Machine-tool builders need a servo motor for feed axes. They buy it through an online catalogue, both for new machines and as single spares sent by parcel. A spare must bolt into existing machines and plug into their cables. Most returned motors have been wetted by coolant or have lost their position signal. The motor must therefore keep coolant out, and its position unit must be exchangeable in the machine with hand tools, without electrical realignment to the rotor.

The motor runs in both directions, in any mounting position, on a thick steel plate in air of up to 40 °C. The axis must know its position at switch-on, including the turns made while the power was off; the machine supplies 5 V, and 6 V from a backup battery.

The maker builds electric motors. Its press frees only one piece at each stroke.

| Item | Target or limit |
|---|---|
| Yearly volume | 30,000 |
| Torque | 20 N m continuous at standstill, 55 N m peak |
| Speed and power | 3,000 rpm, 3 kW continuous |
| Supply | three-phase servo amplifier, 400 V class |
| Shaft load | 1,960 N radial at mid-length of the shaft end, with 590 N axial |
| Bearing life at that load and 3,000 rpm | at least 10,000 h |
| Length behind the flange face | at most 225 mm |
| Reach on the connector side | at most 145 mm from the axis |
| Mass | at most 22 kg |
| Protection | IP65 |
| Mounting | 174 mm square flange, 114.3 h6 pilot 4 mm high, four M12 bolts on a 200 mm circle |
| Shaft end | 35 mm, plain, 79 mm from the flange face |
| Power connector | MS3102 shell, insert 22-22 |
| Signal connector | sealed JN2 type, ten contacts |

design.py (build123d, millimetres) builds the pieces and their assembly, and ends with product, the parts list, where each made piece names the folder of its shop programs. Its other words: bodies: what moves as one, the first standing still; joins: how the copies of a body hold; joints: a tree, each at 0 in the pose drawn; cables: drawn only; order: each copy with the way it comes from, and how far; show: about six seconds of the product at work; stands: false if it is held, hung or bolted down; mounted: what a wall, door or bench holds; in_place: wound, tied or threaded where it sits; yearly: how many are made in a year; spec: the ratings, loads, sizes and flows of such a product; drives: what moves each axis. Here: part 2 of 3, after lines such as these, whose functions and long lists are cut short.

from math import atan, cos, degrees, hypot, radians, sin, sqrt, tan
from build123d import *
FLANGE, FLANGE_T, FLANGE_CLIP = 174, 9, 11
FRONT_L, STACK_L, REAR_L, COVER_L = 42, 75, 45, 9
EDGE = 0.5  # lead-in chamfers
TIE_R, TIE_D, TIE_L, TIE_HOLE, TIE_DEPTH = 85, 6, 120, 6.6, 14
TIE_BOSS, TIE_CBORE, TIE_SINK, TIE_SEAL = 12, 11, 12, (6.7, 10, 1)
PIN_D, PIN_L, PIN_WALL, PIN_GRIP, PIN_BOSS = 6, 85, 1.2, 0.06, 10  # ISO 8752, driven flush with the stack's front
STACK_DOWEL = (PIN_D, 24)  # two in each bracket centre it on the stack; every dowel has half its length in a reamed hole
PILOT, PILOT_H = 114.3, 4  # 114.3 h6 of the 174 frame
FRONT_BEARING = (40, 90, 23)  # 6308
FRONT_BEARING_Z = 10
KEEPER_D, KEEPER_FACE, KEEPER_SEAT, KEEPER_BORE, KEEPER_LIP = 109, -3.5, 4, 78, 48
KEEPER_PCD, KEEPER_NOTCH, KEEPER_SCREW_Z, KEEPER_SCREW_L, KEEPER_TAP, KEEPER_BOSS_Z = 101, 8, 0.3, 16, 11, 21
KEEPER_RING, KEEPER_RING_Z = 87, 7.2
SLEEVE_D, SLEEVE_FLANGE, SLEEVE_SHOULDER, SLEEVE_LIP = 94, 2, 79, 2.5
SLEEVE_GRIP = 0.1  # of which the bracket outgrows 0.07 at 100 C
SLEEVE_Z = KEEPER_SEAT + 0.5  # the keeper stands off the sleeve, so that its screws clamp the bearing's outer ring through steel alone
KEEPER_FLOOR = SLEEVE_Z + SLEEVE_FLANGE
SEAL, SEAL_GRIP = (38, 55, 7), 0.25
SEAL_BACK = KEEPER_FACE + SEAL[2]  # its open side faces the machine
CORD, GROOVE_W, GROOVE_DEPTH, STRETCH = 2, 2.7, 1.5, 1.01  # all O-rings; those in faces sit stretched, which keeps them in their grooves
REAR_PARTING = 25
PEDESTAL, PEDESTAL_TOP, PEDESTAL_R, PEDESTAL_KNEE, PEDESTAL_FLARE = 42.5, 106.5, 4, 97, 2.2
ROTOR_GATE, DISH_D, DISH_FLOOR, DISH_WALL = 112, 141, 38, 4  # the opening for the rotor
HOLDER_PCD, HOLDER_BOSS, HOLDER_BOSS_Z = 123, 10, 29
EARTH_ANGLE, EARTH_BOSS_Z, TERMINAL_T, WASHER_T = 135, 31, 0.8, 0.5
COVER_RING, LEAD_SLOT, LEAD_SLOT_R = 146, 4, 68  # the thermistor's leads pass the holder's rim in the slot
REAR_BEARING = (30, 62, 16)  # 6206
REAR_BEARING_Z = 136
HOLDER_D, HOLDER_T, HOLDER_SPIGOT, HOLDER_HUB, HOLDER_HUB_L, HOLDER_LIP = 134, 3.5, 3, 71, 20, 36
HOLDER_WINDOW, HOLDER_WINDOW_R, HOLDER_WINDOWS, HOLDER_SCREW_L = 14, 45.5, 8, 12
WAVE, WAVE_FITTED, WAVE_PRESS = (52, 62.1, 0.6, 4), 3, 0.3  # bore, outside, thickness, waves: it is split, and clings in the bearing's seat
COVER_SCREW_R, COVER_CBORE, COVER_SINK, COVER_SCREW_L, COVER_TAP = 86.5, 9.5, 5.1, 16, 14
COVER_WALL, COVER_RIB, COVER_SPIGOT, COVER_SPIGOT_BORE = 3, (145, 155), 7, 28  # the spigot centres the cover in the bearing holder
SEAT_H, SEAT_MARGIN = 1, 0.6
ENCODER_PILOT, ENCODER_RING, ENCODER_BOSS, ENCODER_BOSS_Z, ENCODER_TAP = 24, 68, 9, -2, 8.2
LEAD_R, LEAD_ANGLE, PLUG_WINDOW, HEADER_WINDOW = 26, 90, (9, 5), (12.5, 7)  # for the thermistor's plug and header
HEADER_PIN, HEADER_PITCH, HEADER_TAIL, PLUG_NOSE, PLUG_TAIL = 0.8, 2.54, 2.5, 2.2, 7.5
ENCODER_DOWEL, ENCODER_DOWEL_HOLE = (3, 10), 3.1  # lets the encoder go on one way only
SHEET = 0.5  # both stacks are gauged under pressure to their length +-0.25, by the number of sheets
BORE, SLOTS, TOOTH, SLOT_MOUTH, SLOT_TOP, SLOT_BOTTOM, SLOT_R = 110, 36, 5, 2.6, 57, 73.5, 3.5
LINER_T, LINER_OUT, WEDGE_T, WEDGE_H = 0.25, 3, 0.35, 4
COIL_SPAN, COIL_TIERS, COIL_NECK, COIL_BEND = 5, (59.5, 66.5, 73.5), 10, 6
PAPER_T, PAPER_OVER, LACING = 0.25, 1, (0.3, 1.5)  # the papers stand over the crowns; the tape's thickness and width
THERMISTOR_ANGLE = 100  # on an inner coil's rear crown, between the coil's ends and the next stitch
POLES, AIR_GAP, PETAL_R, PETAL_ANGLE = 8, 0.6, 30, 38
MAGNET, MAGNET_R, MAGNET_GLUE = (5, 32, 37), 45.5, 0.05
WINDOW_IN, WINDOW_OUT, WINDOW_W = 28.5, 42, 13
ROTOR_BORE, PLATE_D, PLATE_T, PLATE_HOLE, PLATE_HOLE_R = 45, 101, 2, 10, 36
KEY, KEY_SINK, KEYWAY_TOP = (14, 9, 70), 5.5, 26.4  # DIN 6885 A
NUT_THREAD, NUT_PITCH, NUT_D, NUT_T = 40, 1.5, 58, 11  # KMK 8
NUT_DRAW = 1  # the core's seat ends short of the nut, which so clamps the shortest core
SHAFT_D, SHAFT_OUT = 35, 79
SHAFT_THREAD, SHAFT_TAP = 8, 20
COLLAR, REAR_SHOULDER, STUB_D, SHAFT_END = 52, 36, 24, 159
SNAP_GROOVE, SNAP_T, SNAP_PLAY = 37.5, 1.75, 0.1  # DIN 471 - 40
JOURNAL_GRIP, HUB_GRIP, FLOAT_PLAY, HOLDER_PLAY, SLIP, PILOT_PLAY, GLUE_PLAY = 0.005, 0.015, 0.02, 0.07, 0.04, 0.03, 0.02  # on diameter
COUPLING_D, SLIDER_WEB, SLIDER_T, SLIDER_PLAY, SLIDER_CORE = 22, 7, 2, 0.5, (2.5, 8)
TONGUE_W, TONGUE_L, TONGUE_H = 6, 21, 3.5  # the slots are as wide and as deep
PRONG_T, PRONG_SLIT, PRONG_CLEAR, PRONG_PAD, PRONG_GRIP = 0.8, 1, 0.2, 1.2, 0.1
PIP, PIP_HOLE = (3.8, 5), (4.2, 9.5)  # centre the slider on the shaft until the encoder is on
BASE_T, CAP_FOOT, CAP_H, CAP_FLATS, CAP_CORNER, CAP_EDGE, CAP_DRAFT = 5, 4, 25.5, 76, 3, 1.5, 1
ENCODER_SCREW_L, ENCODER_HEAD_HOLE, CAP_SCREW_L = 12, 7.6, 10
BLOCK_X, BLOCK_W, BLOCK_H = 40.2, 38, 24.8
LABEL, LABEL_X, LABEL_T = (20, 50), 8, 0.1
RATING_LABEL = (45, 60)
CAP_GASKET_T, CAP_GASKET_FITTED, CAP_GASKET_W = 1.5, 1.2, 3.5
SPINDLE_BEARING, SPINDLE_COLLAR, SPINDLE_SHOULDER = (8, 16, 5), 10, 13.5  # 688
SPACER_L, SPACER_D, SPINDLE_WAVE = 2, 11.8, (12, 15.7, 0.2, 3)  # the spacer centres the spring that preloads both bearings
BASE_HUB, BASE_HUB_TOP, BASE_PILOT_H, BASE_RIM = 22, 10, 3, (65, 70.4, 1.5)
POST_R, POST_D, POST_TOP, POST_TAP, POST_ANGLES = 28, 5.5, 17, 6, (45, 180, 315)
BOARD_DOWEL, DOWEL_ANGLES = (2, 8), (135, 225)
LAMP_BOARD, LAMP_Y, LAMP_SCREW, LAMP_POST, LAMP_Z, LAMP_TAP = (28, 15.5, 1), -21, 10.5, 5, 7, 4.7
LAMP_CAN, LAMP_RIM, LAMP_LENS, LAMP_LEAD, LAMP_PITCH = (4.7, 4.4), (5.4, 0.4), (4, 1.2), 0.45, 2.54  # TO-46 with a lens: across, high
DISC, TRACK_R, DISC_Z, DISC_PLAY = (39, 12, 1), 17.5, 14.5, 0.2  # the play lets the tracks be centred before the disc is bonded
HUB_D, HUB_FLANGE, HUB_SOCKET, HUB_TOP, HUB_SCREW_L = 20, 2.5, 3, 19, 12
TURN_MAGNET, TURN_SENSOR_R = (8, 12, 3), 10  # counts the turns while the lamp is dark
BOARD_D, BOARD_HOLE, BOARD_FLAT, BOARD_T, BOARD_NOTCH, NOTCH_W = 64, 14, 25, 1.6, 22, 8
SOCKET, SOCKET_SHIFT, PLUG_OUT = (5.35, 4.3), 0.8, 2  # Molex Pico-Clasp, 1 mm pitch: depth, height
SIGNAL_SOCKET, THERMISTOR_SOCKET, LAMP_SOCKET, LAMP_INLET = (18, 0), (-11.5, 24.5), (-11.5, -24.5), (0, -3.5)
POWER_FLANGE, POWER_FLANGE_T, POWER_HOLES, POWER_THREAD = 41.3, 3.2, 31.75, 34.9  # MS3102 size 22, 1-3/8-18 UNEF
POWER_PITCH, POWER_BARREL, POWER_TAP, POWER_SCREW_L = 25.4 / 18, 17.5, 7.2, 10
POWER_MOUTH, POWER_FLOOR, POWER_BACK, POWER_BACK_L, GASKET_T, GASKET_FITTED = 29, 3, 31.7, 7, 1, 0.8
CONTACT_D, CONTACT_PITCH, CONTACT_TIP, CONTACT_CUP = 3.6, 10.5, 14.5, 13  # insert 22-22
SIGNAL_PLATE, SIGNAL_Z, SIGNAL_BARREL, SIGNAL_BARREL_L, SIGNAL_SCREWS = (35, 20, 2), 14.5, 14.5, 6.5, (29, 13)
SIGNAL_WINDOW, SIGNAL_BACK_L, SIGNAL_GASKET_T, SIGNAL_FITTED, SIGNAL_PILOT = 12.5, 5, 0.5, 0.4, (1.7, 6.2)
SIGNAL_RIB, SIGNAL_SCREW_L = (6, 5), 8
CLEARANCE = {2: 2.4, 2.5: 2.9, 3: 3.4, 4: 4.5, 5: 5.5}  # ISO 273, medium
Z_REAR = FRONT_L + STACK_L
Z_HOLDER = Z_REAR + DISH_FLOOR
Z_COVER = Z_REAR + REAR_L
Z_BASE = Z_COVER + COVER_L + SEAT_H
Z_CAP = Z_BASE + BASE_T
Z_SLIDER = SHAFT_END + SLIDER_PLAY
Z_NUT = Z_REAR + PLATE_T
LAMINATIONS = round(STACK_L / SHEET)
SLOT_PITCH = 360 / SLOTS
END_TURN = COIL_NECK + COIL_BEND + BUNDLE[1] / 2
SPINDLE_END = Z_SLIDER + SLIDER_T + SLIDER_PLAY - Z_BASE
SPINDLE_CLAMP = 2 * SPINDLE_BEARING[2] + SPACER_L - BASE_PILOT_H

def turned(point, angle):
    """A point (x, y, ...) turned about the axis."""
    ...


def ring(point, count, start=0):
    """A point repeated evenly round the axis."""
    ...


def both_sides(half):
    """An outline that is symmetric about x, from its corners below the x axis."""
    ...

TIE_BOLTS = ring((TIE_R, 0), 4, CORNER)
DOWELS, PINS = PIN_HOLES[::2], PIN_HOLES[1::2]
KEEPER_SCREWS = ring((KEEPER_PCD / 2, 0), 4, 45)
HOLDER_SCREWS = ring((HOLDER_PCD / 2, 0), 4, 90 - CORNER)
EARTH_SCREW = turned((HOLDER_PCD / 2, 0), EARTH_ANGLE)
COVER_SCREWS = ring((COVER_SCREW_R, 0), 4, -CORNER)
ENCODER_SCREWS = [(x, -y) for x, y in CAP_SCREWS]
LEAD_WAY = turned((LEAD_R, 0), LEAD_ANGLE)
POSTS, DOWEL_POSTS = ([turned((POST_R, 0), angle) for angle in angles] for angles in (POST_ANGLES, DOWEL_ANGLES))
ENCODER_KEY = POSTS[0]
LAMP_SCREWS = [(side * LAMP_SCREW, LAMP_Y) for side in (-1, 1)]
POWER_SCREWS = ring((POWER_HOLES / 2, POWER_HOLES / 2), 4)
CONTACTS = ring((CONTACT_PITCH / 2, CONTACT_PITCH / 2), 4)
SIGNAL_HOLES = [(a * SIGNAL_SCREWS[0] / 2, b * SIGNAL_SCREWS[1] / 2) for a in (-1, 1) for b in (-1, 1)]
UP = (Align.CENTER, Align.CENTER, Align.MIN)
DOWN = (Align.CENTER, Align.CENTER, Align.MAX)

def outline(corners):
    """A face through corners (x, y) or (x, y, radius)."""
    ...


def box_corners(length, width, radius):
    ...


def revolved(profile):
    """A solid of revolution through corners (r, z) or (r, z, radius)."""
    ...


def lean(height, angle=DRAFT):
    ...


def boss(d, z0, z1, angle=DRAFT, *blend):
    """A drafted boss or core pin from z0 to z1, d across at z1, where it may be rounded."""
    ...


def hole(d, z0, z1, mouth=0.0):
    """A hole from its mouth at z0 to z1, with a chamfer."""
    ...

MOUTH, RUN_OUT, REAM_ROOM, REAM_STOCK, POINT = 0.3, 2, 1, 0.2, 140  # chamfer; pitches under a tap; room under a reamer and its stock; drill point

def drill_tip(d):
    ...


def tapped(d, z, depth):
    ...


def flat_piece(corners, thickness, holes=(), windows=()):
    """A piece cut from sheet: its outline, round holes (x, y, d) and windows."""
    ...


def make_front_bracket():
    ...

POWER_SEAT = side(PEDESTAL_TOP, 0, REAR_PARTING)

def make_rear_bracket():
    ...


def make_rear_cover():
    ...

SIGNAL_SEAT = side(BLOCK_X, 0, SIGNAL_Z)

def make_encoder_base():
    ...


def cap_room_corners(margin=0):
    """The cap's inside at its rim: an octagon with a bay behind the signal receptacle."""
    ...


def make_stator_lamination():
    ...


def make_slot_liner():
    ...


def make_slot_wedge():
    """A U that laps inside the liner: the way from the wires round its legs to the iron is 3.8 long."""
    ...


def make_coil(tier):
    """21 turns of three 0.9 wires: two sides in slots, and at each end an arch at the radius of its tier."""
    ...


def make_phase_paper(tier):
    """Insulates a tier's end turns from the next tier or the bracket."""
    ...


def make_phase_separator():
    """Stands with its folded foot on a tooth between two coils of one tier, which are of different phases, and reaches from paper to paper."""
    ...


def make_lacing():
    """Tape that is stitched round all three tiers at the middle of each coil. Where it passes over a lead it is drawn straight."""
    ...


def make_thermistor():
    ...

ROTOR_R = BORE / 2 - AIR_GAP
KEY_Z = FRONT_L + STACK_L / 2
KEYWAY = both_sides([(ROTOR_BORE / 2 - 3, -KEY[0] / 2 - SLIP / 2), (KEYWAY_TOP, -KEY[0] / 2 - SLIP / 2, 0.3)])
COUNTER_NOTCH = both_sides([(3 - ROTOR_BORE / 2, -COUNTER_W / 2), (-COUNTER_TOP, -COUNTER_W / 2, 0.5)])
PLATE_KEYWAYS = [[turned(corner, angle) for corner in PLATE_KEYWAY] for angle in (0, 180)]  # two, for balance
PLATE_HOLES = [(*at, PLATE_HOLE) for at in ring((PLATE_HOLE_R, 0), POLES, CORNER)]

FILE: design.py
def rotor_rim():
    """Eight petal-shaped pole faces, which give a sinusoidal field."""
    petal, valley = radians(PETAL_ANGLE), radians(180 / POLES)
    apex = ROTOR_R - PETAL_R + PETAL_R / cos(petal)
    notch = apex * cos(petal) / cos(petal - valley)
    return [turned(corner, k * 360 / POLES) for k in range(POLES) for corner in ((apex, 0, PETAL_R), turned((notch, 0, 1), 180 / POLES))]


MAGNET_SLOT = [(x + MAGNET_R, y) for x, y, _ in box_corners(MAGNET[0] + 2 * MAGNET_GLUE, MAGNET[1] + 4 * MAGNET_GLUE, 0)]
WINDOW = both_sides([(WINDOW_IN, -2, 1), (WINDOW_IN + 4, -WINDOW_W / 2, 2), (WINDOW_OUT - 5, -WINDOW_W / 2, 2), (WINDOW_OUT, -1.5, 1)])
MAGNET_SLOTS = [[turned(corner, k * 360 / POLES) for corner in MAGNET_SLOT] for k in range(POLES)]
WINDOWS = [[turned(corner, (k + 0.5) * 360 / POLES) for corner in WINDOW] for k in range(POLES)]


def make_rotor_lamination():
    return flat_piece(rotor_rim(), SHEET, [(0, 0, ROTOR_BORE)], [KEYWAY, COUNTER_NOTCH, *MAGNET_SLOTS, *WINDOWS])


def make_end_plate():
    with BuildPart() as plate:
        with BuildSketch():
            Circle(PLATE_D / 2)
            Circle(ROTOR_BORE / 2, mode=Mode.SUBTRACT)
            add([outline(corners) for corners in PLATE_KEYWAYS], mode=Mode.SUBTRACT)
            with Locations(*[at[:2] for at in PLATE_HOLES]):
                Circle(PLATE_HOLE / 2, mode=Mode.SUBTRACT)
        extrude(amount=PLATE_T)
    return plate.part


def make_balancing_putty():
    """Fills a hole of an end plate. How much goes into which holes differs from rotor to rotor; this is for one of the drawn sizes."""
    with BuildPart() as putty:
        Cylinder(PLATE_HOLE / 2, PLATE_T, align=UP)
    return putty.part


def make_magnet():
    with BuildPart() as magnet:
        Box(*MAGNET, align=UP)
        chamfer(magnet.edges().filter_by(Axis.Z), 0.3)
    return magnet.part


def make_rotor_key():
    with BuildPart() as key:
        with BuildSketch(Plane.YZ):
            SlotOverall(KEY[2], KEY[0], rotation=90)
        extrude(amount=KEY[1])
        chamfer(key.faces().sort_by(Axis.X)[-1].edges(), EDGE)
    return key.part


SNAP_Z = FRONT_BEARING_Z - SNAP_T - SNAP_PLAY
COLLAR_Z = FRONT_BEARING_Z + FRONT_BEARING[2]
SEAL_LAND = (-PILOT_H - 1, SEAL_BACK + 1.5)
THREAD_Z = (Z_NUT - NUT_DRAW, Z_NUT + NUT_T + 2)
RELIEF = (NUT_THREAD - 2.4, 2.5)  # of the nut's thread: diameter, width
FRONT_JOURNAL, REAR_JOURNAL, CORE_SEAT = FRONT_BEARING[0] + JOURNAL_GRIP, REAR_BEARING[0] + JOURNAL_GRIP, ROTOR_BORE - SLIP
SHAFT_FRONT = [  # from the output end to the collar
    (SHAFT_D / 2 - 1, -SHAFT_OUT), (SHAFT_D / 2, 1 - SHAFT_OUT), (SHAFT_D / 2, SEAL_LAND[0] - 3), (SEAL[0] / 2, SEAL_LAND[0]), (SEAL[0] / 2, SEAL_LAND[1] - 1),
    (FRONT_JOURNAL / 2, SEAL_LAND[1]), (FRONT_JOURNAL / 2, COLLAR_Z),
    (COLLAR / 2 - EDGE, COLLAR_Z), (COLLAR / 2, COLLAR_Z + EDGE), (COLLAR / 2, FRONT_L - PLATE_T)]
SHAFT_REAR = [  # from the encoder's end to the collar
    (STUB_D / 2 - EDGE, SHAFT_END), (STUB_D / 2, SHAFT_END - EDGE), (STUB_D / 2, REAR_BEARING_Z + REAR_BEARING[2] + 1), (REAR_JOURNAL / 2 - EDGE, REAR_BEARING_Z + REAR_BEARING[2] + 1),
    (REAR_JOURNAL / 2, REAR_BEARING_Z + REAR_BEARING[2]), (REAR_JOURNAL / 2, REAR_BEARING_Z), (REAR_SHOULDER / 2, REAR_BEARING_Z), (REAR_SHOULDER / 2, THREAD_Z[1]),
    (NUT_THREAD / 2 - 1.2, THREAD_Z[1]), (NUT_THREAD / 2, THREAD_Z[1] - 1.2), (NUT_THREAD / 2, THREAD_Z[0]), (CORE_SEAT / 2 - EDGE, THREAD_Z[0]),
    (CORE_SEAT / 2, THREAD_Z[0] - EDGE), (CORE_SEAT / 2, FRONT_L - PLATE_T), (COLLAR / 2, FRONT_L - PLATE_T)]
SHAFT_GROOVES = {  # diameter, from, to
    "snap ring": (SNAP_GROOVE, SNAP_Z, FRONT_BEARING_Z),
    "front journal": (FRONT_BEARING[0] - 0.5, COLLAR_Z - 1.5, COLLAR_Z),
    "core seat": (ROTOR_BORE - 0.5, FRONT_L - PLATE_T, FRONT_L - PLATE_T + 1),
    "thread": (RELIEF[0], THREAD_Z[0], THREAD_Z[0] + RELIEF[1]),
    "rear journal": (REAR_BEARING[0] - 0.5, REAR_BEARING_Z, REAR_BEARING_Z + 1.5)}
CENTRE_D = 11  # 60 degree centres at the shaft's ends


def centre_hole(d, z, way):
    return revolved([(0, z), (d / 2, z), (0, z + way * d / 2 / tan(radians(30)))])


def coupling_slot():
    """A slot along x with its lead-ins, from z = 0 up."""
    half = TONGUE_W / 2
    with BuildPart() as slot:
        with BuildSketch(Plane.YZ):
            Polygon((half + EDGE, 0), (half, EDGE), (half, TONGUE_H), (-half, TONGUE_H), (-half, EDGE), (-half - EDGE, 0))
        extrude(amount=STUB_D, both=True)
    return slot.part


def make_shaft():
    with BuildPart() as shaft:
        add(revolved([(0, -SHAFT_OUT), *SHAFT_FRONT, *SHAFT_REAR[-2::-1], (0, SHAFT_END)]))
        for d, z0, z1 in SHAFT_GROOVES.values():
            add(tube(d, COLLAR - 1, z0, z1), mode=Mode.SUBTRACT)
        add(tapped(SHAFT_THREAD, -SHAFT_OUT, SHAFT_TAP), mode=Mode.SUBTRACT)
        add(centre_hole(CENTRE_D, -SHAFT_OUT, 1), mode=Mode.SUBTRACT)
        add(centre_hole(CENTRE_D, SHAFT_END, -1), mode=Mode.SUBTRACT)
        floor = SHAFT_END - PIP_HOLE[1]
        add(revolved([(0, SHAFT_END), (PIP_HOLE[0] / 2, SHAFT_END), (PIP_HOLE[0] / 2, floor), (0, floor - drill_tip(PIP_HOLE[0]))]), mode=Mode.SUBTRACT)
        with BuildSketch(Plane.YZ.offset(ROTOR_BORE / 2 - KEY_SINK)):
            with Locations((0, KEY_Z)):
                SlotOverall(KEY[2], KEY[0], rotation=90)
        extrude(amount=KEY[1], mode=Mode.SUBTRACT)
        with Locations(Pos(0, 0, SHAFT_END) * Rot(0, 0, 90) * Rot(180, 0, 0)):
            add(coupling_slot(), mode=Mode.SUBTRACT)
    return shaft.part


def make_rotor_nut():
    with BuildPart() as nut:
        add(revolved([(NUT_THREAD / 2, 0), (NUT_D / 2 - 2.5, 0), (NUT_D / 2, 1.5), (NUT_D / 2, NUT_T), (NUT_THREAD / 2, NUT_T)]))
        with PolarLocations(NUT_D / 2, 4):
            Box(5, 6, NUT_T, align=UP, mode=Mode.SUBTRACT)
    return nut.part


# ================================================================ Bearings, keeper, holder and seals
def tube(bore, outside, z0, z1):
    return revolved([(bore / 2, z0), (outside / 2, z0), (outside / 2, z1), (bore / 2, z1)])


def make_inner_ring(size):
    bore, outside, width = size
    depth = (outside - bore) / 2
    with BuildPart() as inner:
        add(tube(bore, bore + 0.64 * depth, 0, width))
        chamfer(inner.edges().filter_by(GeomType.CIRCLE).sort_by(SortBy.RADIUS)[:2], depth / 16)
        with Locations((0, 0, width / 2)):
            Torus((bore + outside) / 4, 0.3 * depth + 0.02, mode=Mode.SUBTRACT)
    return inner.part


def make_outer_ring(size):
    """The outer ring with both shields, and its row of balls as one ring."""
    bore, outside, width = size
    depth = (outside - bore) / 2
    lip, land, sunk = bore / 2 + 0.32 * depth + 0.02, outside / 2 - 0.28 * depth, width / 25
    with BuildPart() as outer:
        add(revolved([(lip, sunk), (land, sunk), (land, 0), (outside / 2, 0), (outside / 2, width), (land, width), (land, width - sunk), (lip, width - sunk)]))
        chamfer(outer.edges().filter_by(GeomType.CIRCLE).sort_by(SortBy.RADIUS)[-2:], depth / 16)
        add(tube(bore, 2 * land, 2.5 * sunk, width - 2.5 * sunk), mode=Mode.SUBTRACT)
        with Locations((0, 0, width / 2)):
            Torus((bore + outside) / 4, 0.3 * depth)
    return outer.part


def make_snap_ring():
    with BuildPart() as clip:
        with BuildSketch():
            with Locations((-1, 0)):
                Circle(SNAP_GROOVE / 2 + 3.4)
            with Locations((SNAP_GROOVE / 2 + 3, 4), (SNAP_GROOVE / 2 + 3, -4)):
                Circle(2.9)
                Circle(1.25, mode=Mode.SUBTRACT)
            Circle(SNAP_GROOVE / 2, mode=Mode.SUBTRACT)
            Rectangle(SNAP_GROOVE, 3, align=(Align.MIN, Align.CENTER), mode=Mode.SUBTRACT)
        extrude(amount=SNAP_T)
    return clip.part


def wave_ring(size, fitted):
    bore, outside, thick, waves = size
    swing = (fitted + WAVE_PRESS - thick) / 2
    rims = [Edge.make_spline([turned((d / 2, 0, swing * (1 + cos(radians(waves * a))) - WAVE_PRESS / 2), a) for a in range(0, 360, 36 // waves)], periodic=True) for d in (bore, outside)]
    return Solid.extrude(Face.make_surface_from_curves(*rims), (0, 0, thick))


def make_wave_washer():
    """It is 5 high when free and presses with about 190 N."""
    with BuildPart() as washer:
        add(wave_ring(WAVE, WAVE_FITTED))
        with PolarLocations(WAVE[1] / 2, 1, 180 / WAVE[3]):
            Box(WAVE[0] / 2, 1.5, 4 * WAVE_FITTED, mode=Mode.SUBTRACT)
    return washer.part


def make_spindle_spring():
    """It is 2.5 high when free and presses the outer rings apart with about 15 N while their adhesive cures."""
    with BuildPart() as spring:
        add(wave_ring(SPINDLE_WAVE, SPACER_L))
    return spring.part


SLEEVE_END = COLLAR_Z + SLEEVE_LIP
SLEEVE_RIM = [(KEEPER_D / 2 - 0.2 - MOUTH, SLEEVE_Z), (KEEPER_D / 2 - 0.2, SLEEVE_Z + MOUTH), (KEEPER_D / 2 - 0.2, KEEPER_FLOOR)]
SLEEVE_OUTSIDE = [((SLEEVE_D + SLEEVE_GRIP) / 2 - EDGE, SLEEVE_END), ((SLEEVE_D + SLEEVE_GRIP) / 2, SLEEVE_END - 2 * EDGE), ((SLEEVE_D + SLEEVE_GRIP) / 2, KEEPER_FLOOR)]
SLEEVE_BORE = [(FRONT_BEARING[1] / 2 + EDGE, SLEEVE_Z), (FRONT_BEARING[1] / 2, SLEEVE_Z + 2 * EDGE), (FRONT_BEARING[1] / 2, COLLAR_Z),
               (SLEEVE_SHOULDER / 2, COLLAR_Z), (SLEEVE_SHOULDER / 2, SLEEVE_END)]


def make_bearing_sleeve():
    """The steel seat of the front bearing, 90 H6. It is shrunk into the bracket and takes a last cut there; here it is at size beforehand."""
    with BuildPart() as sleeve:
        add(revolved([*SLEEVE_RIM, *SLEEVE_OUTSIDE[::-1], *SLEEVE_BORE[::-1]]))
        with Locations(*KEEPER_SCREWS):
            add(hole(CLEARANCE[4], SLEEVE_Z, KEEPER_FLOOR + 1), mode=Mode.SUBTRACT)
    return sleeve.part


KEEPER_GROOVE = (FRONT_BEARING[1] - 2 * GROOVE_DEPTH, KEEPER_RING_Z - GROOVE_W / 2, KEEPER_RING_Z + GROOVE_W / 2)
KEEPER_RIM = [(KEEPER_D / 2 - 0.2 - EDGE, KEEPER_FACE), (KEEPER_D / 2 - 0.2, KEEPER_FACE + EDGE), (KEEPER_D / 2 - 0.2, KEEPER_SEAT)]
KEEPER_SPIGOT = [((FRONT_BEARING[1] - PILOT_PLAY) / 2 - EDGE, FRONT_BEARING_Z), ((FRONT_BEARING[1] - PILOT_PLAY) / 2, FRONT_BEARING_Z - EDGE),
                 ((FRONT_BEARING[1] - PILOT_PLAY) / 2, KEEPER_SEAT)]
KEEPER_INSIDE = [(KEEPER_BORE / 2, FRONT_BEARING_Z), (KEEPER_BORE / 2, SEAL_BACK + 2.5), (KEEPER_LIP / 2, SEAL_BACK + 2.5), (KEEPER_LIP / 2, SEAL_BACK)]
SEAL_SEAT = [(SEAL[1] / 2 + EDGE, KEEPER_FACE), (SEAL[1] / 2, KEEPER_FACE + 2 * EDGE), (SEAL[1] / 2, SEAL_BACK)]  # open to the front, where the seal is renewed


def make_bearing_keeper():
    with BuildPart() as keeper:
        add(revolved([*KEEPER_RIM, *KEEPER_SPIGOT[::-1], *KEEPER_INSIDE, *SEAL_SEAT[::-1]]))
        add(tube(KEEPER_GROOVE[0], KEEPER_D, *KEEPER_GROOVE[1:]), mode=Mode.SUBTRACT)
        with BuildSketch(Plane.XY.offset(KEEPER_SCREW_Z)):
            with PolarLocations(KEEPER_PCD / 2 + KEEPER_NOTCH / 2, 4, 45):
                SlotCenterToCenter(KEEPER_NOTCH, KEEPER_NOTCH)
        extrude(amount=-KEEPER_NOTCH, mode=Mode.SUBTRACT)
        with Locations(*KEEPER_SCREWS):
            add(hole(CLEARANCE[4], KEEPER_SCREW_Z, KEEPER_SEAT + 1), mode=Mode.SUBTRACT)
    return keeper.part


def make_oil_seal():
    """Drawn as moulded, from its back: the dust lip and the sprung lip reach into the shaft, and the rubber rim into the keeper."""
    shaft, outside, width = SEAL[0] / 2, (SEAL[1] + SEAL_GRIP) / 2, SEAL[2]
    with BuildPart() as seal:
        add(revolved([(shaft - 0.1, 0), (outside - EDGE, 0), (outside, EDGE), (outside, width), (outside - 2, width), (outside - 2, 2), (shaft + 2.5, 2),
                      (shaft + 2.5, width - 1), (shaft + 0.8, width - 1), (shaft - 0.25, width - 2), (shaft + 0.8, 2), (shaft + 0.8, 1.2)]))
        with Locations((0, 0, width - 2.3)):
            Torus(shaft + 2.7, 0.8)  # garter spring
    return seal.part


HOLDER_FLOOR = REAR_BEARING_Z + REAR_BEARING[2] + WAVE_FITTED - Z_HOLDER
HOLDER_OUTSIDE = [  # from the hub's end to the flange
    (HOLDER_HUB / 2 - EDGE, -HOLDER_HUB_L), (HOLDER_HUB / 2, EDGE - HOLDER_HUB_L), (HOLDER_HUB / 2, -HOLDER_SPIGOT, 2),
    ((ROTOR_GATE - HOLDER_PLAY) / 2 - EDGE, -HOLDER_SPIGOT), ((ROTOR_GATE - HOLDER_PLAY) / 2, EDGE - HOLDER_SPIGOT), ((ROTOR_GATE - HOLDER_PLAY) / 2, 0), (HOLDER_D / 2, 0)]
HOLDER_RIM = [(HOLDER_D / 2 - EDGE, HOLDER_T), (HOLDER_D / 2, HOLDER_T - EDGE), (HOLDER_D / 2, 0)]
HOLDER_SEAT = REAR_BEARING[1] + FLOAT_PLAY  # 62 G6: the outer ring slides as the shaft warms
HOLDER_BORE = [(HOLDER_SEAT / 2 + EDGE, -HOLDER_HUB_L), (HOLDER_SEAT / 2, 2 * EDGE - HOLDER_HUB_L), (HOLDER_SEAT / 2, HOLDER_FLOOR),
               (HOLDER_LIP / 2, HOLDER_FLOOR), (HOLDER_LIP / 2, HOLDER_T - EDGE), (HOLDER_LIP / 2 + EDGE, HOLDER_T)]
HOLDER_HOLES = ring((HOLDER_WINDOW_R, 0), HOLDER_WINDOWS)


def make_bearing_holder():
    with BuildPart() as holder:
        add(revolved([*HOLDER_OUTSIDE, *HOLDER_RIM[-2::-1], *HOLDER_BORE[::-1]]))
        with Locations(*HOLDER_SCREWS):
            add(hole(CLEARANCE[5], HOLDER_T, -1), mode=Mode.SUBTRACT)
        with Locations(*HOLDER_HOLES):
            add(hole(HOLDER_WINDOW, HOLDER_T, -HOLDER_SPIGOT - 1, EDGE), mode=Mode.SUBTRACT)
    return holder.part


def make_o_ring(bore):
    with BuildPart() as o_ring:
        Torus((bore + CORD) / 2, CORD / 2)
    return o_ring.part


# ================================================================ Inside the encoder
def tongue():
    """One flank is solid and carries the torque. Two prongs press it on its slot's flank with 2 N each, which leaves no backlash up to 30 N mm and takes up wear."""
    half, back = TONGUE_W / 2, TONGUE_W / 2 - PRONG_CLEAR
    with BuildPart() as bar:
        with BuildSketch():
            with Locations((0, -half)):
                Rectangle(TONGUE_L, half + back, align=(Align.CENTER, Align.MIN))
            with Locations((0, back)), GridLocations(TONGUE_L - PRONG_PAD, 0, 2, 1):
                Rectangle(PRONG_PAD, PRONG_CLEAR + PRONG_GRIP, align=(Align.CENTER, Align.MIN))
            with Locations((0, back - PRONG_T - PRONG_SLIT / 2)), GridLocations(TONGUE_L, 0, 2, 1):
                SlotOverall(TONGUE_L - SLIDER_WEB, PRONG_SLIT, mode=Mode.SUBTRACT)
        extrude(amount=TONGUE_H)
        # Lead-ins
        with BuildSketch(Plane.YZ):
            for flank in (half + PRONG_GRIP, -half):
                Polygon((flank, TONGUE_H - EDGE), (flank, TONGUE_H), (flank - (EDGE if flank > 0 else -EDGE), TONGUE_H))
        extrude(amount=TONGUE_L, both=True, mode=Mode.SUBTRACT)
    return bar.part


def make_oldham_slider():
    tip = -TONGUE_H - PIP[1]
    with BuildPart() as slider:
        Box(SLIDER_WEB, SLIDER_WEB, SLIDER_T, align=UP)
        fillet(slider.edges().filter_by(Axis.Z), 0.5)
        with Locations((0, 0, SLIDER_T), Rot(0, 0, 90) * Rot(180, 0, 0)):
            add(tongue())
        add(boss(PIP[0] - 2 * lean(PIP[1], 0.5), -1, tip, 0.5, 1.2))
        add(boss(SLIDER_CORE[0], SLIDER_T + TONGUE_H + 1, SLIDER_T + TONGUE_H - SLIDER_CORE[1], 1, 0.5), mode=Mode.SUBTRACT)
    return slider.part


SPINDLE_D, SPINDLE_TOP, SPINDLE_TAP = SPINDLE_BEARING[0] + JOURNAL_GRIP, SPINDLE_CLAMP + HUB_SOCKET - 0.3, 6
SPINDLE = [  # from the disc's end to the coupling's
    (SPINDLE_D / 2 - MOUTH, SPINDLE_TOP), (SPINDLE_D / 2, SPINDLE_TOP - MOUTH), (SPINDLE_D / 2, -BASE_PILOT_H), (SPINDLE_COLLAR / 2, -BASE_PILOT_H),
    (SPINDLE_COLLAR / 2, -BASE_PILOT_H - 1), (COUPLING_D / 2 - MOUTH, -BASE_PILOT_H - 1), (COUPLING_D / 2, -BASE_PILOT_H - 1 - MOUTH), (COUPLING_D / 2, SPINDLE_END)]


def make_encoder_spindle():
    with BuildPart() as spindle:
        add(revolved([(0, SPINDLE_TOP), *SPINDLE, (0, SPINDLE_END)]))
        add(tapped(3, SPINDLE_TOP, -SPINDLE_TAP), mode=Mode.SUBTRACT)
        with Locations((0, 0, SPINDLE_END)):
            add(coupling_slot(), mode=Mode.SUBTRACT)
    return spindle.part


SPACER_BORE = SPINDLE_BEARING[0] + 0.1


def make_bearing_spacer():
    return tube(SPACER_BORE, SPACER_D, 0, SPACER_L)


HUB_BORE, DISC_SEAT, MAGNET_SEAT, MAGNET_Z = SPINDLE_D - HUB_GRIP, DISC[1] - DISC_PLAY, TURN_MAGNET[0] - 0.1, HUB_TOP - TURN_MAGNET[2]
HUB_OUTSIDE = [  # from the bearing to the screw's head
    (SPINDLE_COLLAR / 2, SPINDLE_CLAMP), (SPINDLE_COLLAR / 2, DISC_Z - HUB_FLANGE), (HUB_D / 2, DISC_Z - HUB_FLANGE), (HUB_D / 2, DISC_Z),
    (DISC_SEAT / 2, DISC_Z), (DISC_SEAT / 2, MAGNET_Z), (MAGNET_SEAT / 2, MAGNET_Z), (MAGNET_SEAT / 2, HUB_TOP - MOUTH), (MAGNET_SEAT / 2 - MOUTH, HUB_TOP)]
HUB_INSIDE = [(HUB_BORE / 2 + 0.2, SPINDLE_CLAMP), (HUB_BORE / 2, SPINDLE_CLAMP + MOUTH), (HUB_BORE / 2, SPINDLE_CLAMP + HUB_SOCKET)]


def make_disc_hub():
    return revolved([*HUB_OUTSIDE, (CLEARANCE[3] / 2, HUB_TOP), (CLEARANCE[3] / 2, SPINDLE_CLAMP + HUB_SOCKET), *HUB_INSIDE[::-1]])


def make_turn_magnet():
    return tube(*TURN_MAGNET[:2], 0, TURN_MAGNET[2])


def make_lamp():
    """Its lens sends a parallel beam, 4 across, through the disc's tracks."""
    (can, high), (rim, thick), (lens, rise) = LAMP_CAN, LAMP_RIM, LAMP_LENS
    radius = (lens ** 2 / 4 + rise ** 2) / (2 * rise)
    with BuildPart() as lamp:
        with Locations((0, 0, high + rise - radius)):
            Sphere(radius)
        split(bisect_by=Plane.XY.offset(high), keep=Keep.TOP)
        Cylinder(can / 2, high, align=UP)
        Cylinder(rim / 2, thick, align=UP)
        with GridLocations(LAMP_PITCH, 0, 2, 1):
            Cylinder(LAMP_LEAD / 2, LAMP_BOARD[2] + 0.8, align=DOWN)
    return lamp.part


def make_code_disc():
    return tube(DISC[1], DISC[0], 0, DISC[2])


BOARD_SCREW_HOLE, BOARD_DOWEL_HOLE, LAMP_SCREW_HOLE, LAMP_LEAD_HOLE = 2.7, BOARD_DOWEL[0] + 0.05, 2.2, 0.7
LAMP_LEADS = [(side * LAMP_PITCH / 2, -TRACK_R - LAMP_Y) for side in (-1, 1)]
BOARD_CUTS = [  # clear of the signal receptacle, and the ways for the thermistor's and the lamp's leads
    [(BOARD_FLAT, -BOARD_D), (BOARD_D, -BOARD_D), (BOARD_D, BOARD_D), (BOARD_FLAT, BOARD_D)],
    [(-NOTCH_W / 2, BOARD_NOTCH, 1.5), (NOTCH_W / 2, BOARD_NOTCH, 1.5), (NOTCH_W / 2, BOARD_D), (-NOTCH_W / 2, BOARD_D)],
    [(-NOTCH_W / 2, -BOARD_D), (NOTCH_W / 2, -BOARD_D), (NOTCH_W / 2, -BOARD_NOTCH, 1.5), (-NOTCH_W / 2, -BOARD_NOTCH, 1.5)]]


def make_encoder_board():
    with BuildPart() as board:
        with BuildSketch():
            Circle(BOARD_D / 2)
            Circle(BOARD_HOLE / 2, mode=Mode.SUBTRACT)
            for corners in BOARD_CUTS:
                add(outline(corners), mode=Mode.SUBTRACT)
            with Locations(*POSTS):
                Circle(BOARD_SCREW_HOLE / 2, mode=Mode.SUBTRACT)
            with Locations(*DOWEL_POSTS):
                Circle(BOARD_DOWEL_HOLE / 2, mode=Mode.SUBTRACT)
        extrude(amount=BOARD_T)
    return board.part


def make_lamp_board():
    return flat_piece(box_corners(*LAMP_BOARD[:2], 2), LAMP_BOARD[2], [*[(x, 0, LAMP_SCREW_HOLE) for x, _ in LAMP_SCREWS], *[(*at, LAMP_LEAD_HOLE) for at in LAMP_LEADS]])

def make_socket(ways):
    """A keyed board socket that opens toward +x."""
    with BuildPart() as socket:
        with Locations((SOCKET_SHIFT, 0)):
            Box(SOCKET[0], ways + 2, SOCKET[1], align=UP)
        add(make_plug(ways), mode=Mode.SUBTRACT)
    return socket.part


def make_plug(ways):
    mouth = SOCKET_SHIFT + SOCKET[0] / 2
    with BuildPart() as plug:
        with BuildSketch(Plane.YZ.offset(mouth)):
            with Locations((0, SOCKET[1] / 2)):
                Trapezoid(ways + 1, SOCKET[1] - 1, 82)
        extrude(amount=1 - SOCKET[0])
        with Locations((mouth + PLUG_OUT / 2, 0, 0.2)):
            Box(PLUG_OUT, ways + 2, SOCKET[1] - 0.3, align=UP)
    return plug.part


# ================================================================ Receptacles, gaskets and labels
CAP_GASKET = (cap_room_corners(CAP_GASKET_W + 0.2), cap_room_corners(0.2))
POWER_GASKET = box_corners(POWER_FLANGE, POWER_FLANGE, PEDESTAL_R)
POWER_GASKET_HOLES = [(0, 0, POWER_BACK + 0.3), *[(*at, CLEARANCE[3] - 0.2) for at in POWER_SCREWS]]
SIGNAL_GASKET = box_corners(*SIGNAL_PLATE[:2], 2)
SIGNAL_GASKET_HOLES = [(0, 0, SIGNAL_WINDOW), *[(*at, 2.4) for at in SIGNAL_HOLES]]


def make_cap_gasket():
    return flat_piece(CAP_GASKET[0], CAP_GASKET_T, windows=CAP_GASKET[1:])


def make_power_gasket():
    return flat_piece(POWER_GASKET, GASKET_T, POWER_GASKET_HOLES)


def make_signal_gasket():
    return flat_piece(SIGNAL_GASKET, SIGNAL_GASKET_T, SIGNAL_GASKET_HOLES)


def make_encoder_label():
    return flat_piece(box_corners(*LABEL, 0.5), LABEL_T)


def make_rating_label():
    return flat_piece(box_corners(*RATING_LABEL, 1), LABEL_T)


def make_power_receptacle():
    top, crest, root = POWER_FLANGE_T + POWER_BARREL, POWER_THREAD / 2, POWER_THREAD / 2 - 0.55 * POWER_PITCH
    flanks = [point for k in range(10) for point in ((root, top - k * POWER_PITCH), (crest, top - (k + 0.5) * POWER_PITCH))]
    with BuildPart() as shell:
        add(flat_piece(POWER_GASKET, POWER_FLANGE_T, POWER_GASKET_HOLES[1:]))
        fillet(shell.faces().sort_by(Axis.Z)[-1].outer_wire().edges(), 0.8)
        add(revolved([(0, top), *flanks, (root, top - 10 * POWER_PITCH), (root, 0), (POWER_BACK / 2, 0), (POWER_BACK / 2, -POWER_BACK_L), (0, -POWER_BACK_L)]))
        add(hole(POWER_MOUTH, top, -POWER_BACK_L, EDGE), mode=Mode.SUBTRACT)
        with Locations((0, POWER_MOUTH / 2, POWER_FLOOR)):
            Box(2.4, 3, POWER_BARREL - 1, align=UP)  # key
    return shell.part


def make_power_insert():
    """The insulator that holds the contacts."""
    with BuildPart() as insert:
        with BuildSketch(Plane.XY.offset(-POWER_BACK_L)):
            Circle(POWER_MOUTH / 2)
            with Locations(*CONTACTS):
                Circle(CONTACT_D / 2 + 0.5, mode=Mode.SUBTRACT)
        extrude(amount=POWER_BACK_L + POWER_FLOOR)
    return insert.part


def make_power_contact():
    pin, body, tip = CONTACT_D / 2, CONTACT_D / 2 + 0.5, POWER_FLOOR + CONTACT_TIP
    return revolved([(0, tip), (pin, tip, pin - 0.3), (pin, POWER_FLOOR), (body, POWER_FLOOR), (body, -CONTACT_CUP), (pin, -CONTACT_CUP), (pin, 4 - CONTACT_CUP), (0, 4 - CONTACT_CUP)])


def make_signal_receptacle():
    plate = SIGNAL_PLATE[2]
    with BuildPart() as shell:
        add(flat_piece(SIGNAL_GASKET, plate, SIGNAL_GASKET_HOLES[1:]))
        Cylinder(SIGNAL_BARREL / 2, plate + SIGNAL_BARREL_L, align=UP)
        Cylinder(SIGNAL_WINDOW / 2 - 0.3, SIGNAL_BACK_L, align=DOWN)
        add(hole(SIGNAL_BARREL - 2.5, plate + SIGNAL_BARREL_L, plate, MOUTH), mode=Mode.SUBTRACT)
        with Locations((0, 0, plate)):
            with Locations((0, SIGNAL_BARREL / 2 - 1.5)):
                Box(1.5, 1.5, SIGNAL_BARREL_L - 1, align=UP)  # key
            with GridLocations(2.2, 4.4, 3, 2):
                Cylinder(0.4, 4, align=UP)
            with GridLocations(2.2, 0, 4, 1):
                Cylinder(0.4, 4, align=UP)
    return shell.part


def make_earth_terminal():
    """A crimped ring terminal for M4."""
    with BuildPart() as terminal:
        with BuildSketch():
            Circle(4)
            Rectangle(13, 4.6, align=(Align.MIN, Align.CENTER))
            Circle(2.15, mode=Mode.SUBTRACT)
        extrude(amount=TERMINAL_T)
        with BuildSketch(Plane.YZ.offset(7)):
            with Locations((0, 2.4)):
                Circle(2.4)
                Circle(1.6, mode=Mode.SUBTRACT)
        extrude(amount=6)
    return terminal.part


def make_thermistor_plug():
    """Snaps into the cover from inside, and floats there until the header's pins find it. z = 0 is the encoder's seat."""
    (length, width), under = (size - 0.4 for size in PLUG_WINDOW), -SEAT_H - COVER_WALL
    with BuildPart() as plug:
        add(flat_piece(box_corners(length, width, 1), PLUG_TAIL + PLUG_NOSE).moved(Pos(0, 0, -PLUG_TAIL)))
        with Locations((0, 0, under)):
            Box(length + 3, width + 2.4, 1, align=DOWN)
            with GridLocations(length - 2, 0, 2, 1):
                Box(0.8, width, PLUG_TAIL, align=UP, mode=Mode.SUBTRACT)
        with BuildSketch(Plane.XZ):
            Polygon((length / 2, 0.05), (length / 2 + 0.7, 0.05), (length / 2 + 0.7, 0.4), (length / 2, PLUG_NOSE))
            mirror(about=Plane.YZ)
        extrude(amount=1.2, both=True)
        with GridLocations(HEADER_PITCH, 0, 2, 1):
            add(hole(HEADER_PIN, PLUG_NOSE, under, 0.7), mode=Mode.SUBTRACT)
    return plug.part


def make_thermistor_header():
    """Is potted into the encoder's base and shuts the optics off from the motor. z = 0 is the base's underside."""
    (length, width), foot = (size - 0.1 for size in HEADER_WINDOW), PLUG_NOSE + 0.3
    with BuildPart() as header:
        add(flat_piece(box_corners(length, width, 1.2), BASE_T - foot).moved(Pos(0, 0, foot)))
        add(flat_piece(box_corners(length + 2, width + 2, 2), 1).moved(Pos(0, 0, BASE_T)))
        with GridLocations(HEADER_PITCH, 0, 2, 1):
            add(boss(HEADER_PIN, BASE_T + HEADER_TAIL, -2, 0, 0.3))
    return header.part


# ================================================================ Standard fasteners
CAP_HEAD = {2: (3.8, 1.5), 2.5: (4.5, 2), 3: (5.5, 2.5), 4: (7, 3), 5: (8.5, 4), 6: (10, 5)}  # ISO 4762: head, key


def make_cap_screw(d, length):
    head, key = CAP_HEAD[d]
    tip = min(0.12 * d, 0.6)
    with BuildPart() as screw:
        add(revolved([(0, -length), (d / 2 - tip, -length), (d / 2, tip - length), (d / 2, 0), (head / 2, 0), (head / 2, 0.9 * d), (0.45 * head, d), (0, d)]))
        with BuildSketch(Plane.XY.offset(d)):
            RegularPolygon(key / 2, 6, major_radius=False)
        extrude(amount=-0.55 * d, mode=Mode.SUBTRACT)
    return screw.part


def make_pan_screw(d, length, head, height, point):
    with BuildPart() as screw:
        add(revolved([(0, -length), (point[0] / 2, -length), (d / 2, point[1] - length), (d / 2, 0), (head / 2, 0), (head / 2, height, 0.55 * height), (0, height)]))
        with Locations((0, 0, height)), PolarLocations(0, 2, 0, 180):
            Box(0.5 * head, 0.12 * head, 0.55 * height, align=DOWN, mode=Mode.SUBTRACT)
    return screw.part


def make_earth_washer():
    """DIN 6797 A 4.3, pressed flat."""
    with BuildPart() as washer:
        with BuildSketch():
            Circle(4)
            Circle(4.3 / 2, mode=Mode.SUBTRACT)
            with PolarLocations(4, 8):
                Rectangle(2, 1, mode=Mode.SUBTRACT)
        extrude(amount=WASHER_T)
    return washer.part


def make_stack_pin():
    """A slotted spring pin, which earths every lamination to a bare hole of the rear bracket. It is 6.5 across when free, and drawn nearly as it sits."""
    bore, outer = PIN_D / 2 - PIN_WALL, (PIN_D + PIN_GRIP) / 2
    with BuildPart() as pin:
        add(revolved([(bore, 0), (outer - 0.4, 0), (outer, 1.3), (outer, PIN_L - 1.3), (outer - 0.4, PIN_L), (bore, PIN_L)]))
        Box(PIN_D, 0.4, PIN_L, align=(Align.MIN, Align.CENTER, Align.MIN), mode=Mode.SUBTRACT)
    return pin.part


def make_dowel(d, length):
    with BuildPart() as dowel:
        Cylinder(d / 2, length, align=UP)
        chamfer(dowel.edges().filter_by(GeomType.CIRCLE), d / 10)
    return dowel.part


def make_tie_seal():
    return tube(*TIE_SEAL[:2], 0, TIE_SEAL[2])


# ================================================================ Wiring
AXIS_HEIGHT = FLANGE / 2
COILS = SLOTS // 2
PHASES = ((7, 9, 11, 16, 0, 2), (8, 13, 15, 17, 4, 6), (10, 12, 14, 1, 3, 5))  # U, V, W: coils from the lead to the star point; the inner tier's are connected reversed
TAIL = 4  # degrees from a coil's middle to each of its two ends
POWER_PINS = {letter: CONTACTS[-k] for k, letter in enumerate("ABCD")}  # insert 22-22, clockwise from the key on the pins' face: U, V, W, earth
LANES, LANE_Z = (70.5, 74.5), Z_REAR + 27.5  # of the power leads, over the rear end turns
LOOP_R, LOOP_X, LOOP_Z = 6, (5, 24.5), Z_CAP + 20.5  # the signal leads' slack, over the board
Z_CROWN = Z_REAR + END_TURN
Z_BOARD = Z_BASE + POST_TOP + BOARD_T
Z_LAMP = Z_BASE + LAMP_Z + LAMP_BOARD[2]
PLUG_END = SOCKET_SHIFT + SOCKET[0] / 2 + PLUG_OUT


def coil_angle(k):
    return (2 * k + COIL_SPAN / 2) * SLOT_PITCH


def coil_ends(k):
    """The angles at which a phase enters and leaves a coil. It runs backward through those of the inner tier, which lie under the opposite poles."""
    tail = TAIL if k % 3 else -TAIL
    return coil_angle(k) - tail, coil_angle(k) + tail


def world(x, y, z):
    """The motor lies on its side, shaft toward +x and receptacles toward +y."""
    return [-z, x, AXIS_HEIGHT - y]


def cable(d, finish, *stations):
    """A lead through stations (point, direction)."""
    return {"d": d, "finish": finish, "through": [["frame", world(*point), [-way[2], way[0], -way[1]]] for point, way in stations]}


def round_axis(r, angle, z, sense=1):
    return turned((r, 0, z), angle), turned((0, sense, 0), angle)


def coil_link(a, b, rise, star=False):
    """A sleeved link over the rear end turns, from one coil's exit to the next one's entry, or to its exit at the star point."""
    start = coil_ends(a)[1]
    span = (coil_ends(b)[1 if star else 0] - start) % 360
    r0, r1, steps = COIL_TIERS[a % 3], COIL_TIERS[b % 3], max(2, round(span / 25))
    lane = [round_axis(COIL_TIERS[1] + 1 + rise, start + span * k / steps, Z_CROWN + PAPER_OVER + 1.5 + rise / 3) for k in range(1, steps)]
    return cable(2, "#d8c9a0 plastic", round_axis(r0, start, Z_CROWN + 0.8), *lane, round_axis(r1, start + span, Z_CROWN + 0.8))


def power_lead(finish, pin, sense, inner, angle, end):
    """From a solder cup round the end turns to the far side: long enough to be soldered with the receptacle drawn out."""
    cup, (across, back), z = PEDESTAL_TOP + GASKET_FITTED - CONTACT_CUP, POWER_PINS[pin], Z_REAR + REAR_PARTING
    r, entry, rise = (LANES[0], 18, 1) if inner else (LANES[1], 16, -1)
    lane = [round_axis(r, sense * a, LANE_Z, sense) for a in range(40, round(angle) - 24, 20)]
    return cable(3, finish + " plastic", ((cup, across, z + back), (-1, 0, 0)), round_axis(r, sense * entry, LANE_Z + rise, sense), *lane, end)


def power_leads():
    def phase(finish, pin, sense, inner, k):
        return power_lead(finish, pin, sense, inner, sense * coil_angle(k) % 360, round_axis(COIL_TIERS[k % 3], coil_ends(k)[0], Z_CROWN + 1.3, sense))

    barrel = turned((HOLDER_PCD / 2, -13, Z_REAR + EARTH_BOSS_Z - WASHER_T - 2.4), EARTH_ANGLE), turned((0, 1, 0), EARTH_ANGLE)
    return [phase("red", "A", 1, False, PHASES[0][0]), phase("white", "B", -1, True, PHASES[1][0]), phase("black", "C", -1, False, PHASES[2][0]),
            power_lead("green", "D", 1, True, EARTH_ANGLE - 12, barrel)]


def thermistor_lead(s):
    """Through the slot beside the holder's rim, then in a loop that lets the cover be held 60 off while the plug is snapped in."""
    up, z, near, far = (0, 0, 1), Z_COVER - 1.2, 39 - s, 51 + s
    return cable(0.8, "white plastic", (turned((COIL_TIERS[0], -s, Z_CROWN + 2), THERMISTOR_ANGLE), up), ((s, LEAD_SLOT_R + 0.5, Z_HOLDER - DISH_WALL), up),
                 ((s, LEAD_SLOT_R + 0.5, z - 3.5), up), ((s, LEAD_SLOT_R - 3, z), (0, -1, 0)), round_axis(far, LEAD_ANGLE + 14, z), round_axis(far, LEAD_ANGLE + 35, z),
                 round_axis(near, LEAD_ANGLE + 35, z, -1), round_axis(near, LEAD_ANGLE + 12, z, -1), ((s * HEADER_PITCH, LEAD_R + 4, z), (0, -1, 0)),
                 ((s * HEADER_PITCH, LEAD_R, Z_BASE - PLUG_TAIL), up))


def encoder_leads():
    """The signal leads lie in a loop, which lets the cap be held off while they are plugged in."""
    up, inward, z, leads = (0, 0, 1), (-1, 0, 0), Z_BOARD + SOCKET[1] / 2, []
    near, far = LOOP_X
    for k, finish in enumerate(("red", "black", "blue", "white", "yellow", "green")):
        s = k - 2.5
        leads.append(cable(0.8, finish + " plastic", ((BLOCK_X + SIGNAL_FITTED - SIGNAL_BACK_L, 1.4 * s, Z_CAP + SIGNAL_Z), inward), ((far, s, LOOP_Z), inward),
                           ((near, s, LOOP_Z), inward), ((near - LOOP_R - s, -LOOP_R, LOOP_Z), (0, -1, 0)), ((near, -2 * LOOP_R - s, LOOP_Z), (1, 0, 0)),
                           ((far, -2 * LOOP_R - s, z + 2), (1, 0, -0.2)), ((far + LOOP_R + s, -LOOP_R, z), (0, 1, 0)), ((SIGNAL_SOCKET[0] + PLUG_END, s, z), inward)))
    for s in (-0.5, 0.5):
        leads.append(cable(0.8, "white plastic", ((s * HEADER_PITCH, LEAD_R, Z_CAP + HEADER_TAIL), up), ((s * HEADER_PITCH, LEAD_R + s, z - 5), up),
                           ((THERMISTOR_SOCKET[0] + PLUG_END, THERMISTOR_SOCKET[1] + s, z), inward)))
        inlet = LAMP_Y + LAMP_INLET[1] - PLUG_END
        leads.append(cable(0.8, "red plastic" if s > 0 else "black plastic", ((s, inlet, Z_LAMP + SOCKET[1] / 2), (0, -1, 0)), ((1 + s, inlet - 3.3, Z_LAMP + 6), (0.3, 0, 1)),
                           ((1.5 + s, inlet + 1, z - 2.5), (-0.2, 0.8, 0.6)), ((LAMP_SOCKET[0] + PLUG_END, LAMP_SOCKET[1] + s, z), inward)))
    return leads


# ================================================================ Assembly
def at(x=0.0, y=0.0, z=0.0, turn=0.0, flip=False):
    """A place in the motor; flip turns a piece to face the shaft's end."""
    motor = Location(Plane(origin=world(0, 0, 0), x_dir=(0, 1, 0), z_dir=(-1, 0, 0)))
    return motor * Pos(x, y, z) * Rot(0, 0, turn) * Rot(180 * flip, 0, 0)


if __name__ == "__main__":
    stator_sheet, rotor_sheet, liner, wedge, magnet, plate = (make_stator_lamination(), make_rotor_lamination(), make_slot_liner(), make_slot_wedge(), make_magnet(), make_end_plate())
    coils, papers = [make_coil(tier) for tier in COIL_TIERS], [make_phase_paper(tier) for tier in COIL_TIERS]
    separator, lacing, putty, dowel, board_dowel = make_phase_separator(), make_lacing(), make_balancing_putty(), make_dowel(*STACK_DOWEL), make_dowel(*BOARD_DOWEL)
    stack_ends = [at(z=FRONT_L, turn=SLOT_PITCH, flip=True), at(z=Z_REAR)]
    pin, contact, small_inner, small_outer = make_stack_pin(), make_power_contact(), make_inner_ring(SPINDLE_BEARING), make_outer_ring(SPINDLE_BEARING)
    tie_bolt, cover_screw, holder_screw = make_cap_screw(TIE_D, TIE_L), make_cap_screw(5, COVER_SCREW_L), make_cap_screw(5, HOLDER_SCREW_L)
    keeper_screw, encoder_screw, cap_screw = make_cap_screw(4, KEEPER_SCREW_L), make_cap_screw(4, ENCODER_SCREW_L), make_cap_screw(3, CAP_SCREW_L)
    board_screw, lamp_screw = make_cap_screw(2.5, 6), make_cap_screw(2, 5)
    power_screw, signal_screw = make_pan_screw(3, POWER_SCREW_L, 5.6, 2.4, (2.3, 0.36)), make_pan_screw(2.2, SIGNAL_SCREW_L, 4.2, 1.83, (0.4, 1.76))
    small_socket, small_plug, tie_seal, earth_washer = make_socket(2), make_plug(2), make_tie_seal(), make_earth_washer()
    power, signal = at(z=Z_REAR) * Location(POWER_SEAT), at(z=Z_CAP) * Location(SIGNAL_SEAT)
    small_ports = [at(*THERMISTOR_SOCKET, Z_BOARD), at(*LAMP_SOCKET, Z_BOARD), at(LAMP_INLET[0], LAMP_Y + LAMP_INLET[1], Z_LAMP, -90)]
    spindle_rings = [at(z=Z_BASE + SPINDLE_CLAMP - SPINDLE_BEARING[2]), at(z=Z_BASE - BASE_PILOT_H)]
    standing = [at(z=z, turn=coil_angle(k) + (COIL_SPAN + 1) * SLOT_PITCH / 2, flip=z == FRONT_L) * Pos(COIL_TIERS[k % 3] + 0.1, 0, 0) for z in (FRONT_L, Z_REAR) for k in range(COILS)]
    earth = at(*EARTH_SCREW, Z_REAR + EARTH_BOSS_Z, EARTH_ANGLE - 90, flip=True)
    assembly = Compound(children=[
        at() * make_front_bracket(),  # Front bracket-1
        at(z=Z_REAR) * make_rear_bracket(),  # Rear bracket-1
        at(z=Z_COVER) * make_rear_cover(),  # Rear cover-1
        *[at(z=FRONT_L + k * SHEET) * stator_sheet for k in range(LAMINATIONS)],  # Stator lamination
        *[at(*p, FRONT_L) * pin for p in PINS],  # Stack pin
        *[at(*p, z - STACK_DOWEL[1] / 2) * dowel for z in (FRONT_L, Z_REAR) for p in DOWELS],  # Stack dowel
        *[at(*p, Z_COVER - TIE_SINK) * tie_seal for p in TIE_BOLTS],  # Tie seal
        *[at(*p, Z_COVER - TIE_SINK + TIE_SEAL[2]) * tie_bolt for p in TIE_BOLTS],  # Tie bolt
        *[at(z=FRONT_L - LINER_OUT, turn=k * SLOT_PITCH) * liner for k in range(SLOTS)],  # Slot liner
        *[at(z=FRONT_L - LINER_OUT, turn=k * SLOT_PITCH) * wedge for k in range(SLOTS)],  # Slot wedge
        *[at(z=KEY_Z, turn=coil_angle(k)) * coils[0] for k in range(0, COILS, 3)],  # Inner coil
        *[at(z=KEY_Z, turn=coil_angle(k)) * coils[1] for k in range(1, COILS, 3)],  # Middle coil
        *[at(z=KEY_Z, turn=coil_angle(k)) * coils[2] for k in range(2, COILS, 3)],  # Outer coil
        *[place * papers[0] for place in stack_ends],  # Inner paper
        *[place * papers[1] for place in stack_ends],  # Middle paper
        *[place * papers[2] for place in stack_ends],  # Outer paper
        *[place * separator for place in standing],  # Phase separator
        *[place * lacing for place in stack_ends],  # Lacing
        at(*turned((COIL_TIERS[0], 0), THERMISTOR_ANGLE), Z_CROWN, THERMISTOR_ANGLE) * make_thermistor(),  # Thermistor-1
        at() * make_shaft(),  # Shaft-1
        at(ROTOR_BORE / 2 - KEY_SINK, 0, KEY_Z) * make_rotor_key(),  # Rotor key-1
        *[at(z=z) * plate for z in (FRONT_L - PLATE_T, Z_REAR)],  # End plate
        *[at(*hole[:2], z) * putty for hole, z in ((PLATE_HOLES[0], FRONT_L - PLATE_T), (PLATE_HOLES[-1], Z_REAR))],  # Balancing putty
        *[at(z=FRONT_L + k * SHEET) * rotor_sheet for k in range(LAMINATIONS)],  # Rotor lamination
        *[at(z=z, turn=k * 360 / POLES) * Pos(MAGNET_R, 0, 0) * magnet for z in (KEY_Z - MAGNET[2], KEY_Z) for k in range(POLES)],  # Magnet
        at(z=Z_NUT) * make_rotor_nut(),  # Rotor nut-1
        at(z=FRONT_BEARING_Z) * make_inner_ring(FRONT_BEARING),  # Front bearing inner-1
        at(z=FRONT_BEARING_Z) * make_outer_ring(FRONT_BEARING),  # Front bearing outer-1
        at(z=FRONT_BEARING_Z - SNAP_T) * make_snap_ring(),  # Snap ring-1
        at() * make_bearing_sleeve(),  # Bearing sleeve-1
        at() * make_bearing_keeper(),  # Bearing keeper-1
        at(z=KEEPER_RING_Z) * make_o_ring(KEEPER_RING),  # Keeper O-ring-1
        at(z=SEAL_BACK, flip=True) * make_oil_seal(),  # Oil seal-1
        *[at(*p, KEEPER_SCREW_Z, flip=True) * keeper_screw for p in KEEPER_SCREWS],  # Keeper screw
        at(z=REAR_BEARING_Z) * make_inner_ring(REAR_BEARING),  # Rear bearing inner-1
        at(z=REAR_BEARING_Z) * make_outer_ring(REAR_BEARING),  # Rear bearing outer-1
        at(z=REAR_BEARING_Z + REAR_BEARING[2]) * make_wave_washer(),  # Wave washer-1
        at(z=Z_HOLDER) * make_bearing_holder(),  # Bearing holder-1
        *[at(*p, Z_HOLDER + HOLDER_T) * holder_screw for p in HOLDER_SCREWS],  # Holder screw
        at(z=Z_COVER - GROOVE_DEPTH / 2) * make_o_ring(STRETCH * COVER_RING),  # Cover O-ring-1
        *[at(*p, Z_COVER + COVER_L - COVER_SINK) * cover_screw for p in COVER_SCREWS],  # Cover screw
        power * make_power_gasket(),  # Power gasket-1
        power * Pos(0, 0, GASKET_FITTED) * make_power_receptacle(),  # Power receptacle-1
        power * Pos(0, 0, GASKET_FITTED) * make_power_insert(),  # Power insert-1
        *[power * Pos(*p, GASKET_FITTED) * contact for p in CONTACTS],  # Power contact
        *[power * Pos(*p, GASKET_FITTED + POWER_FLANGE_T) * power_screw for p in POWER_SCREWS],  # Power screw
        earth * Pos(0, 0, WASHER_T) * make_earth_terminal(),  # Earth terminal-1
        *[earth * Pos(0, 0, z) * earth_washer for z in (0, WASHER_T + TERMINAL_T)],  # Earth washer
        earth * Pos(0, 0, TERMINAL_T + 2 * WASHER_T) * make_cap_screw(4, 8),  # Earth screw-1
        at(*LEAD_WAY, Z_BASE) * make_thermistor_plug(),  # Thermistor plug-1
        at(z=Z_SLIDER) * make_oldham_slider(),  # Oldham slider-1
        at(z=Z_BASE - GROOVE_DEPTH / 2) * make_o_ring(STRETCH * ENCODER_RING),  # Encoder O-ring-1
        at(z=Z_BASE) * make_encoder_base(),  # Encoder base-1
        at(*LEAD_WAY, Z_BASE) * make_thermistor_header(),  # Thermistor header-1
        at(*ENCODER_KEY, Z_BASE - ENCODER_DOWEL[1] / 2) * make_dowel(*ENCODER_DOWEL),  # Encoder dowel-1
        *[at(*p, Z_CAP) * encoder_screw for p in ENCODER_SCREWS],  # Encoder screw
        *[place * small_inner for place in spindle_rings],  # Spindle bearing inner
        *[place * small_outer for place in spindle_rings],  # Spindle bearing outer
        at(z=Z_BASE - BASE_PILOT_H + SPINDLE_BEARING[2]) * make_bearing_spacer(),  # Bearing spacer-1
        at(z=Z_BASE - BASE_PILOT_H + SPINDLE_BEARING[2]) * make_spindle_spring(),  # Spindle spring-1
        at(z=Z_BASE) * make_encoder_spindle(),  # Encoder spindle-1
        at(z=Z_BASE) * make_disc_hub(),  # Disc hub-1
        at(z=Z_BASE + DISC_Z) * make_code_disc(),  # Code disc-1
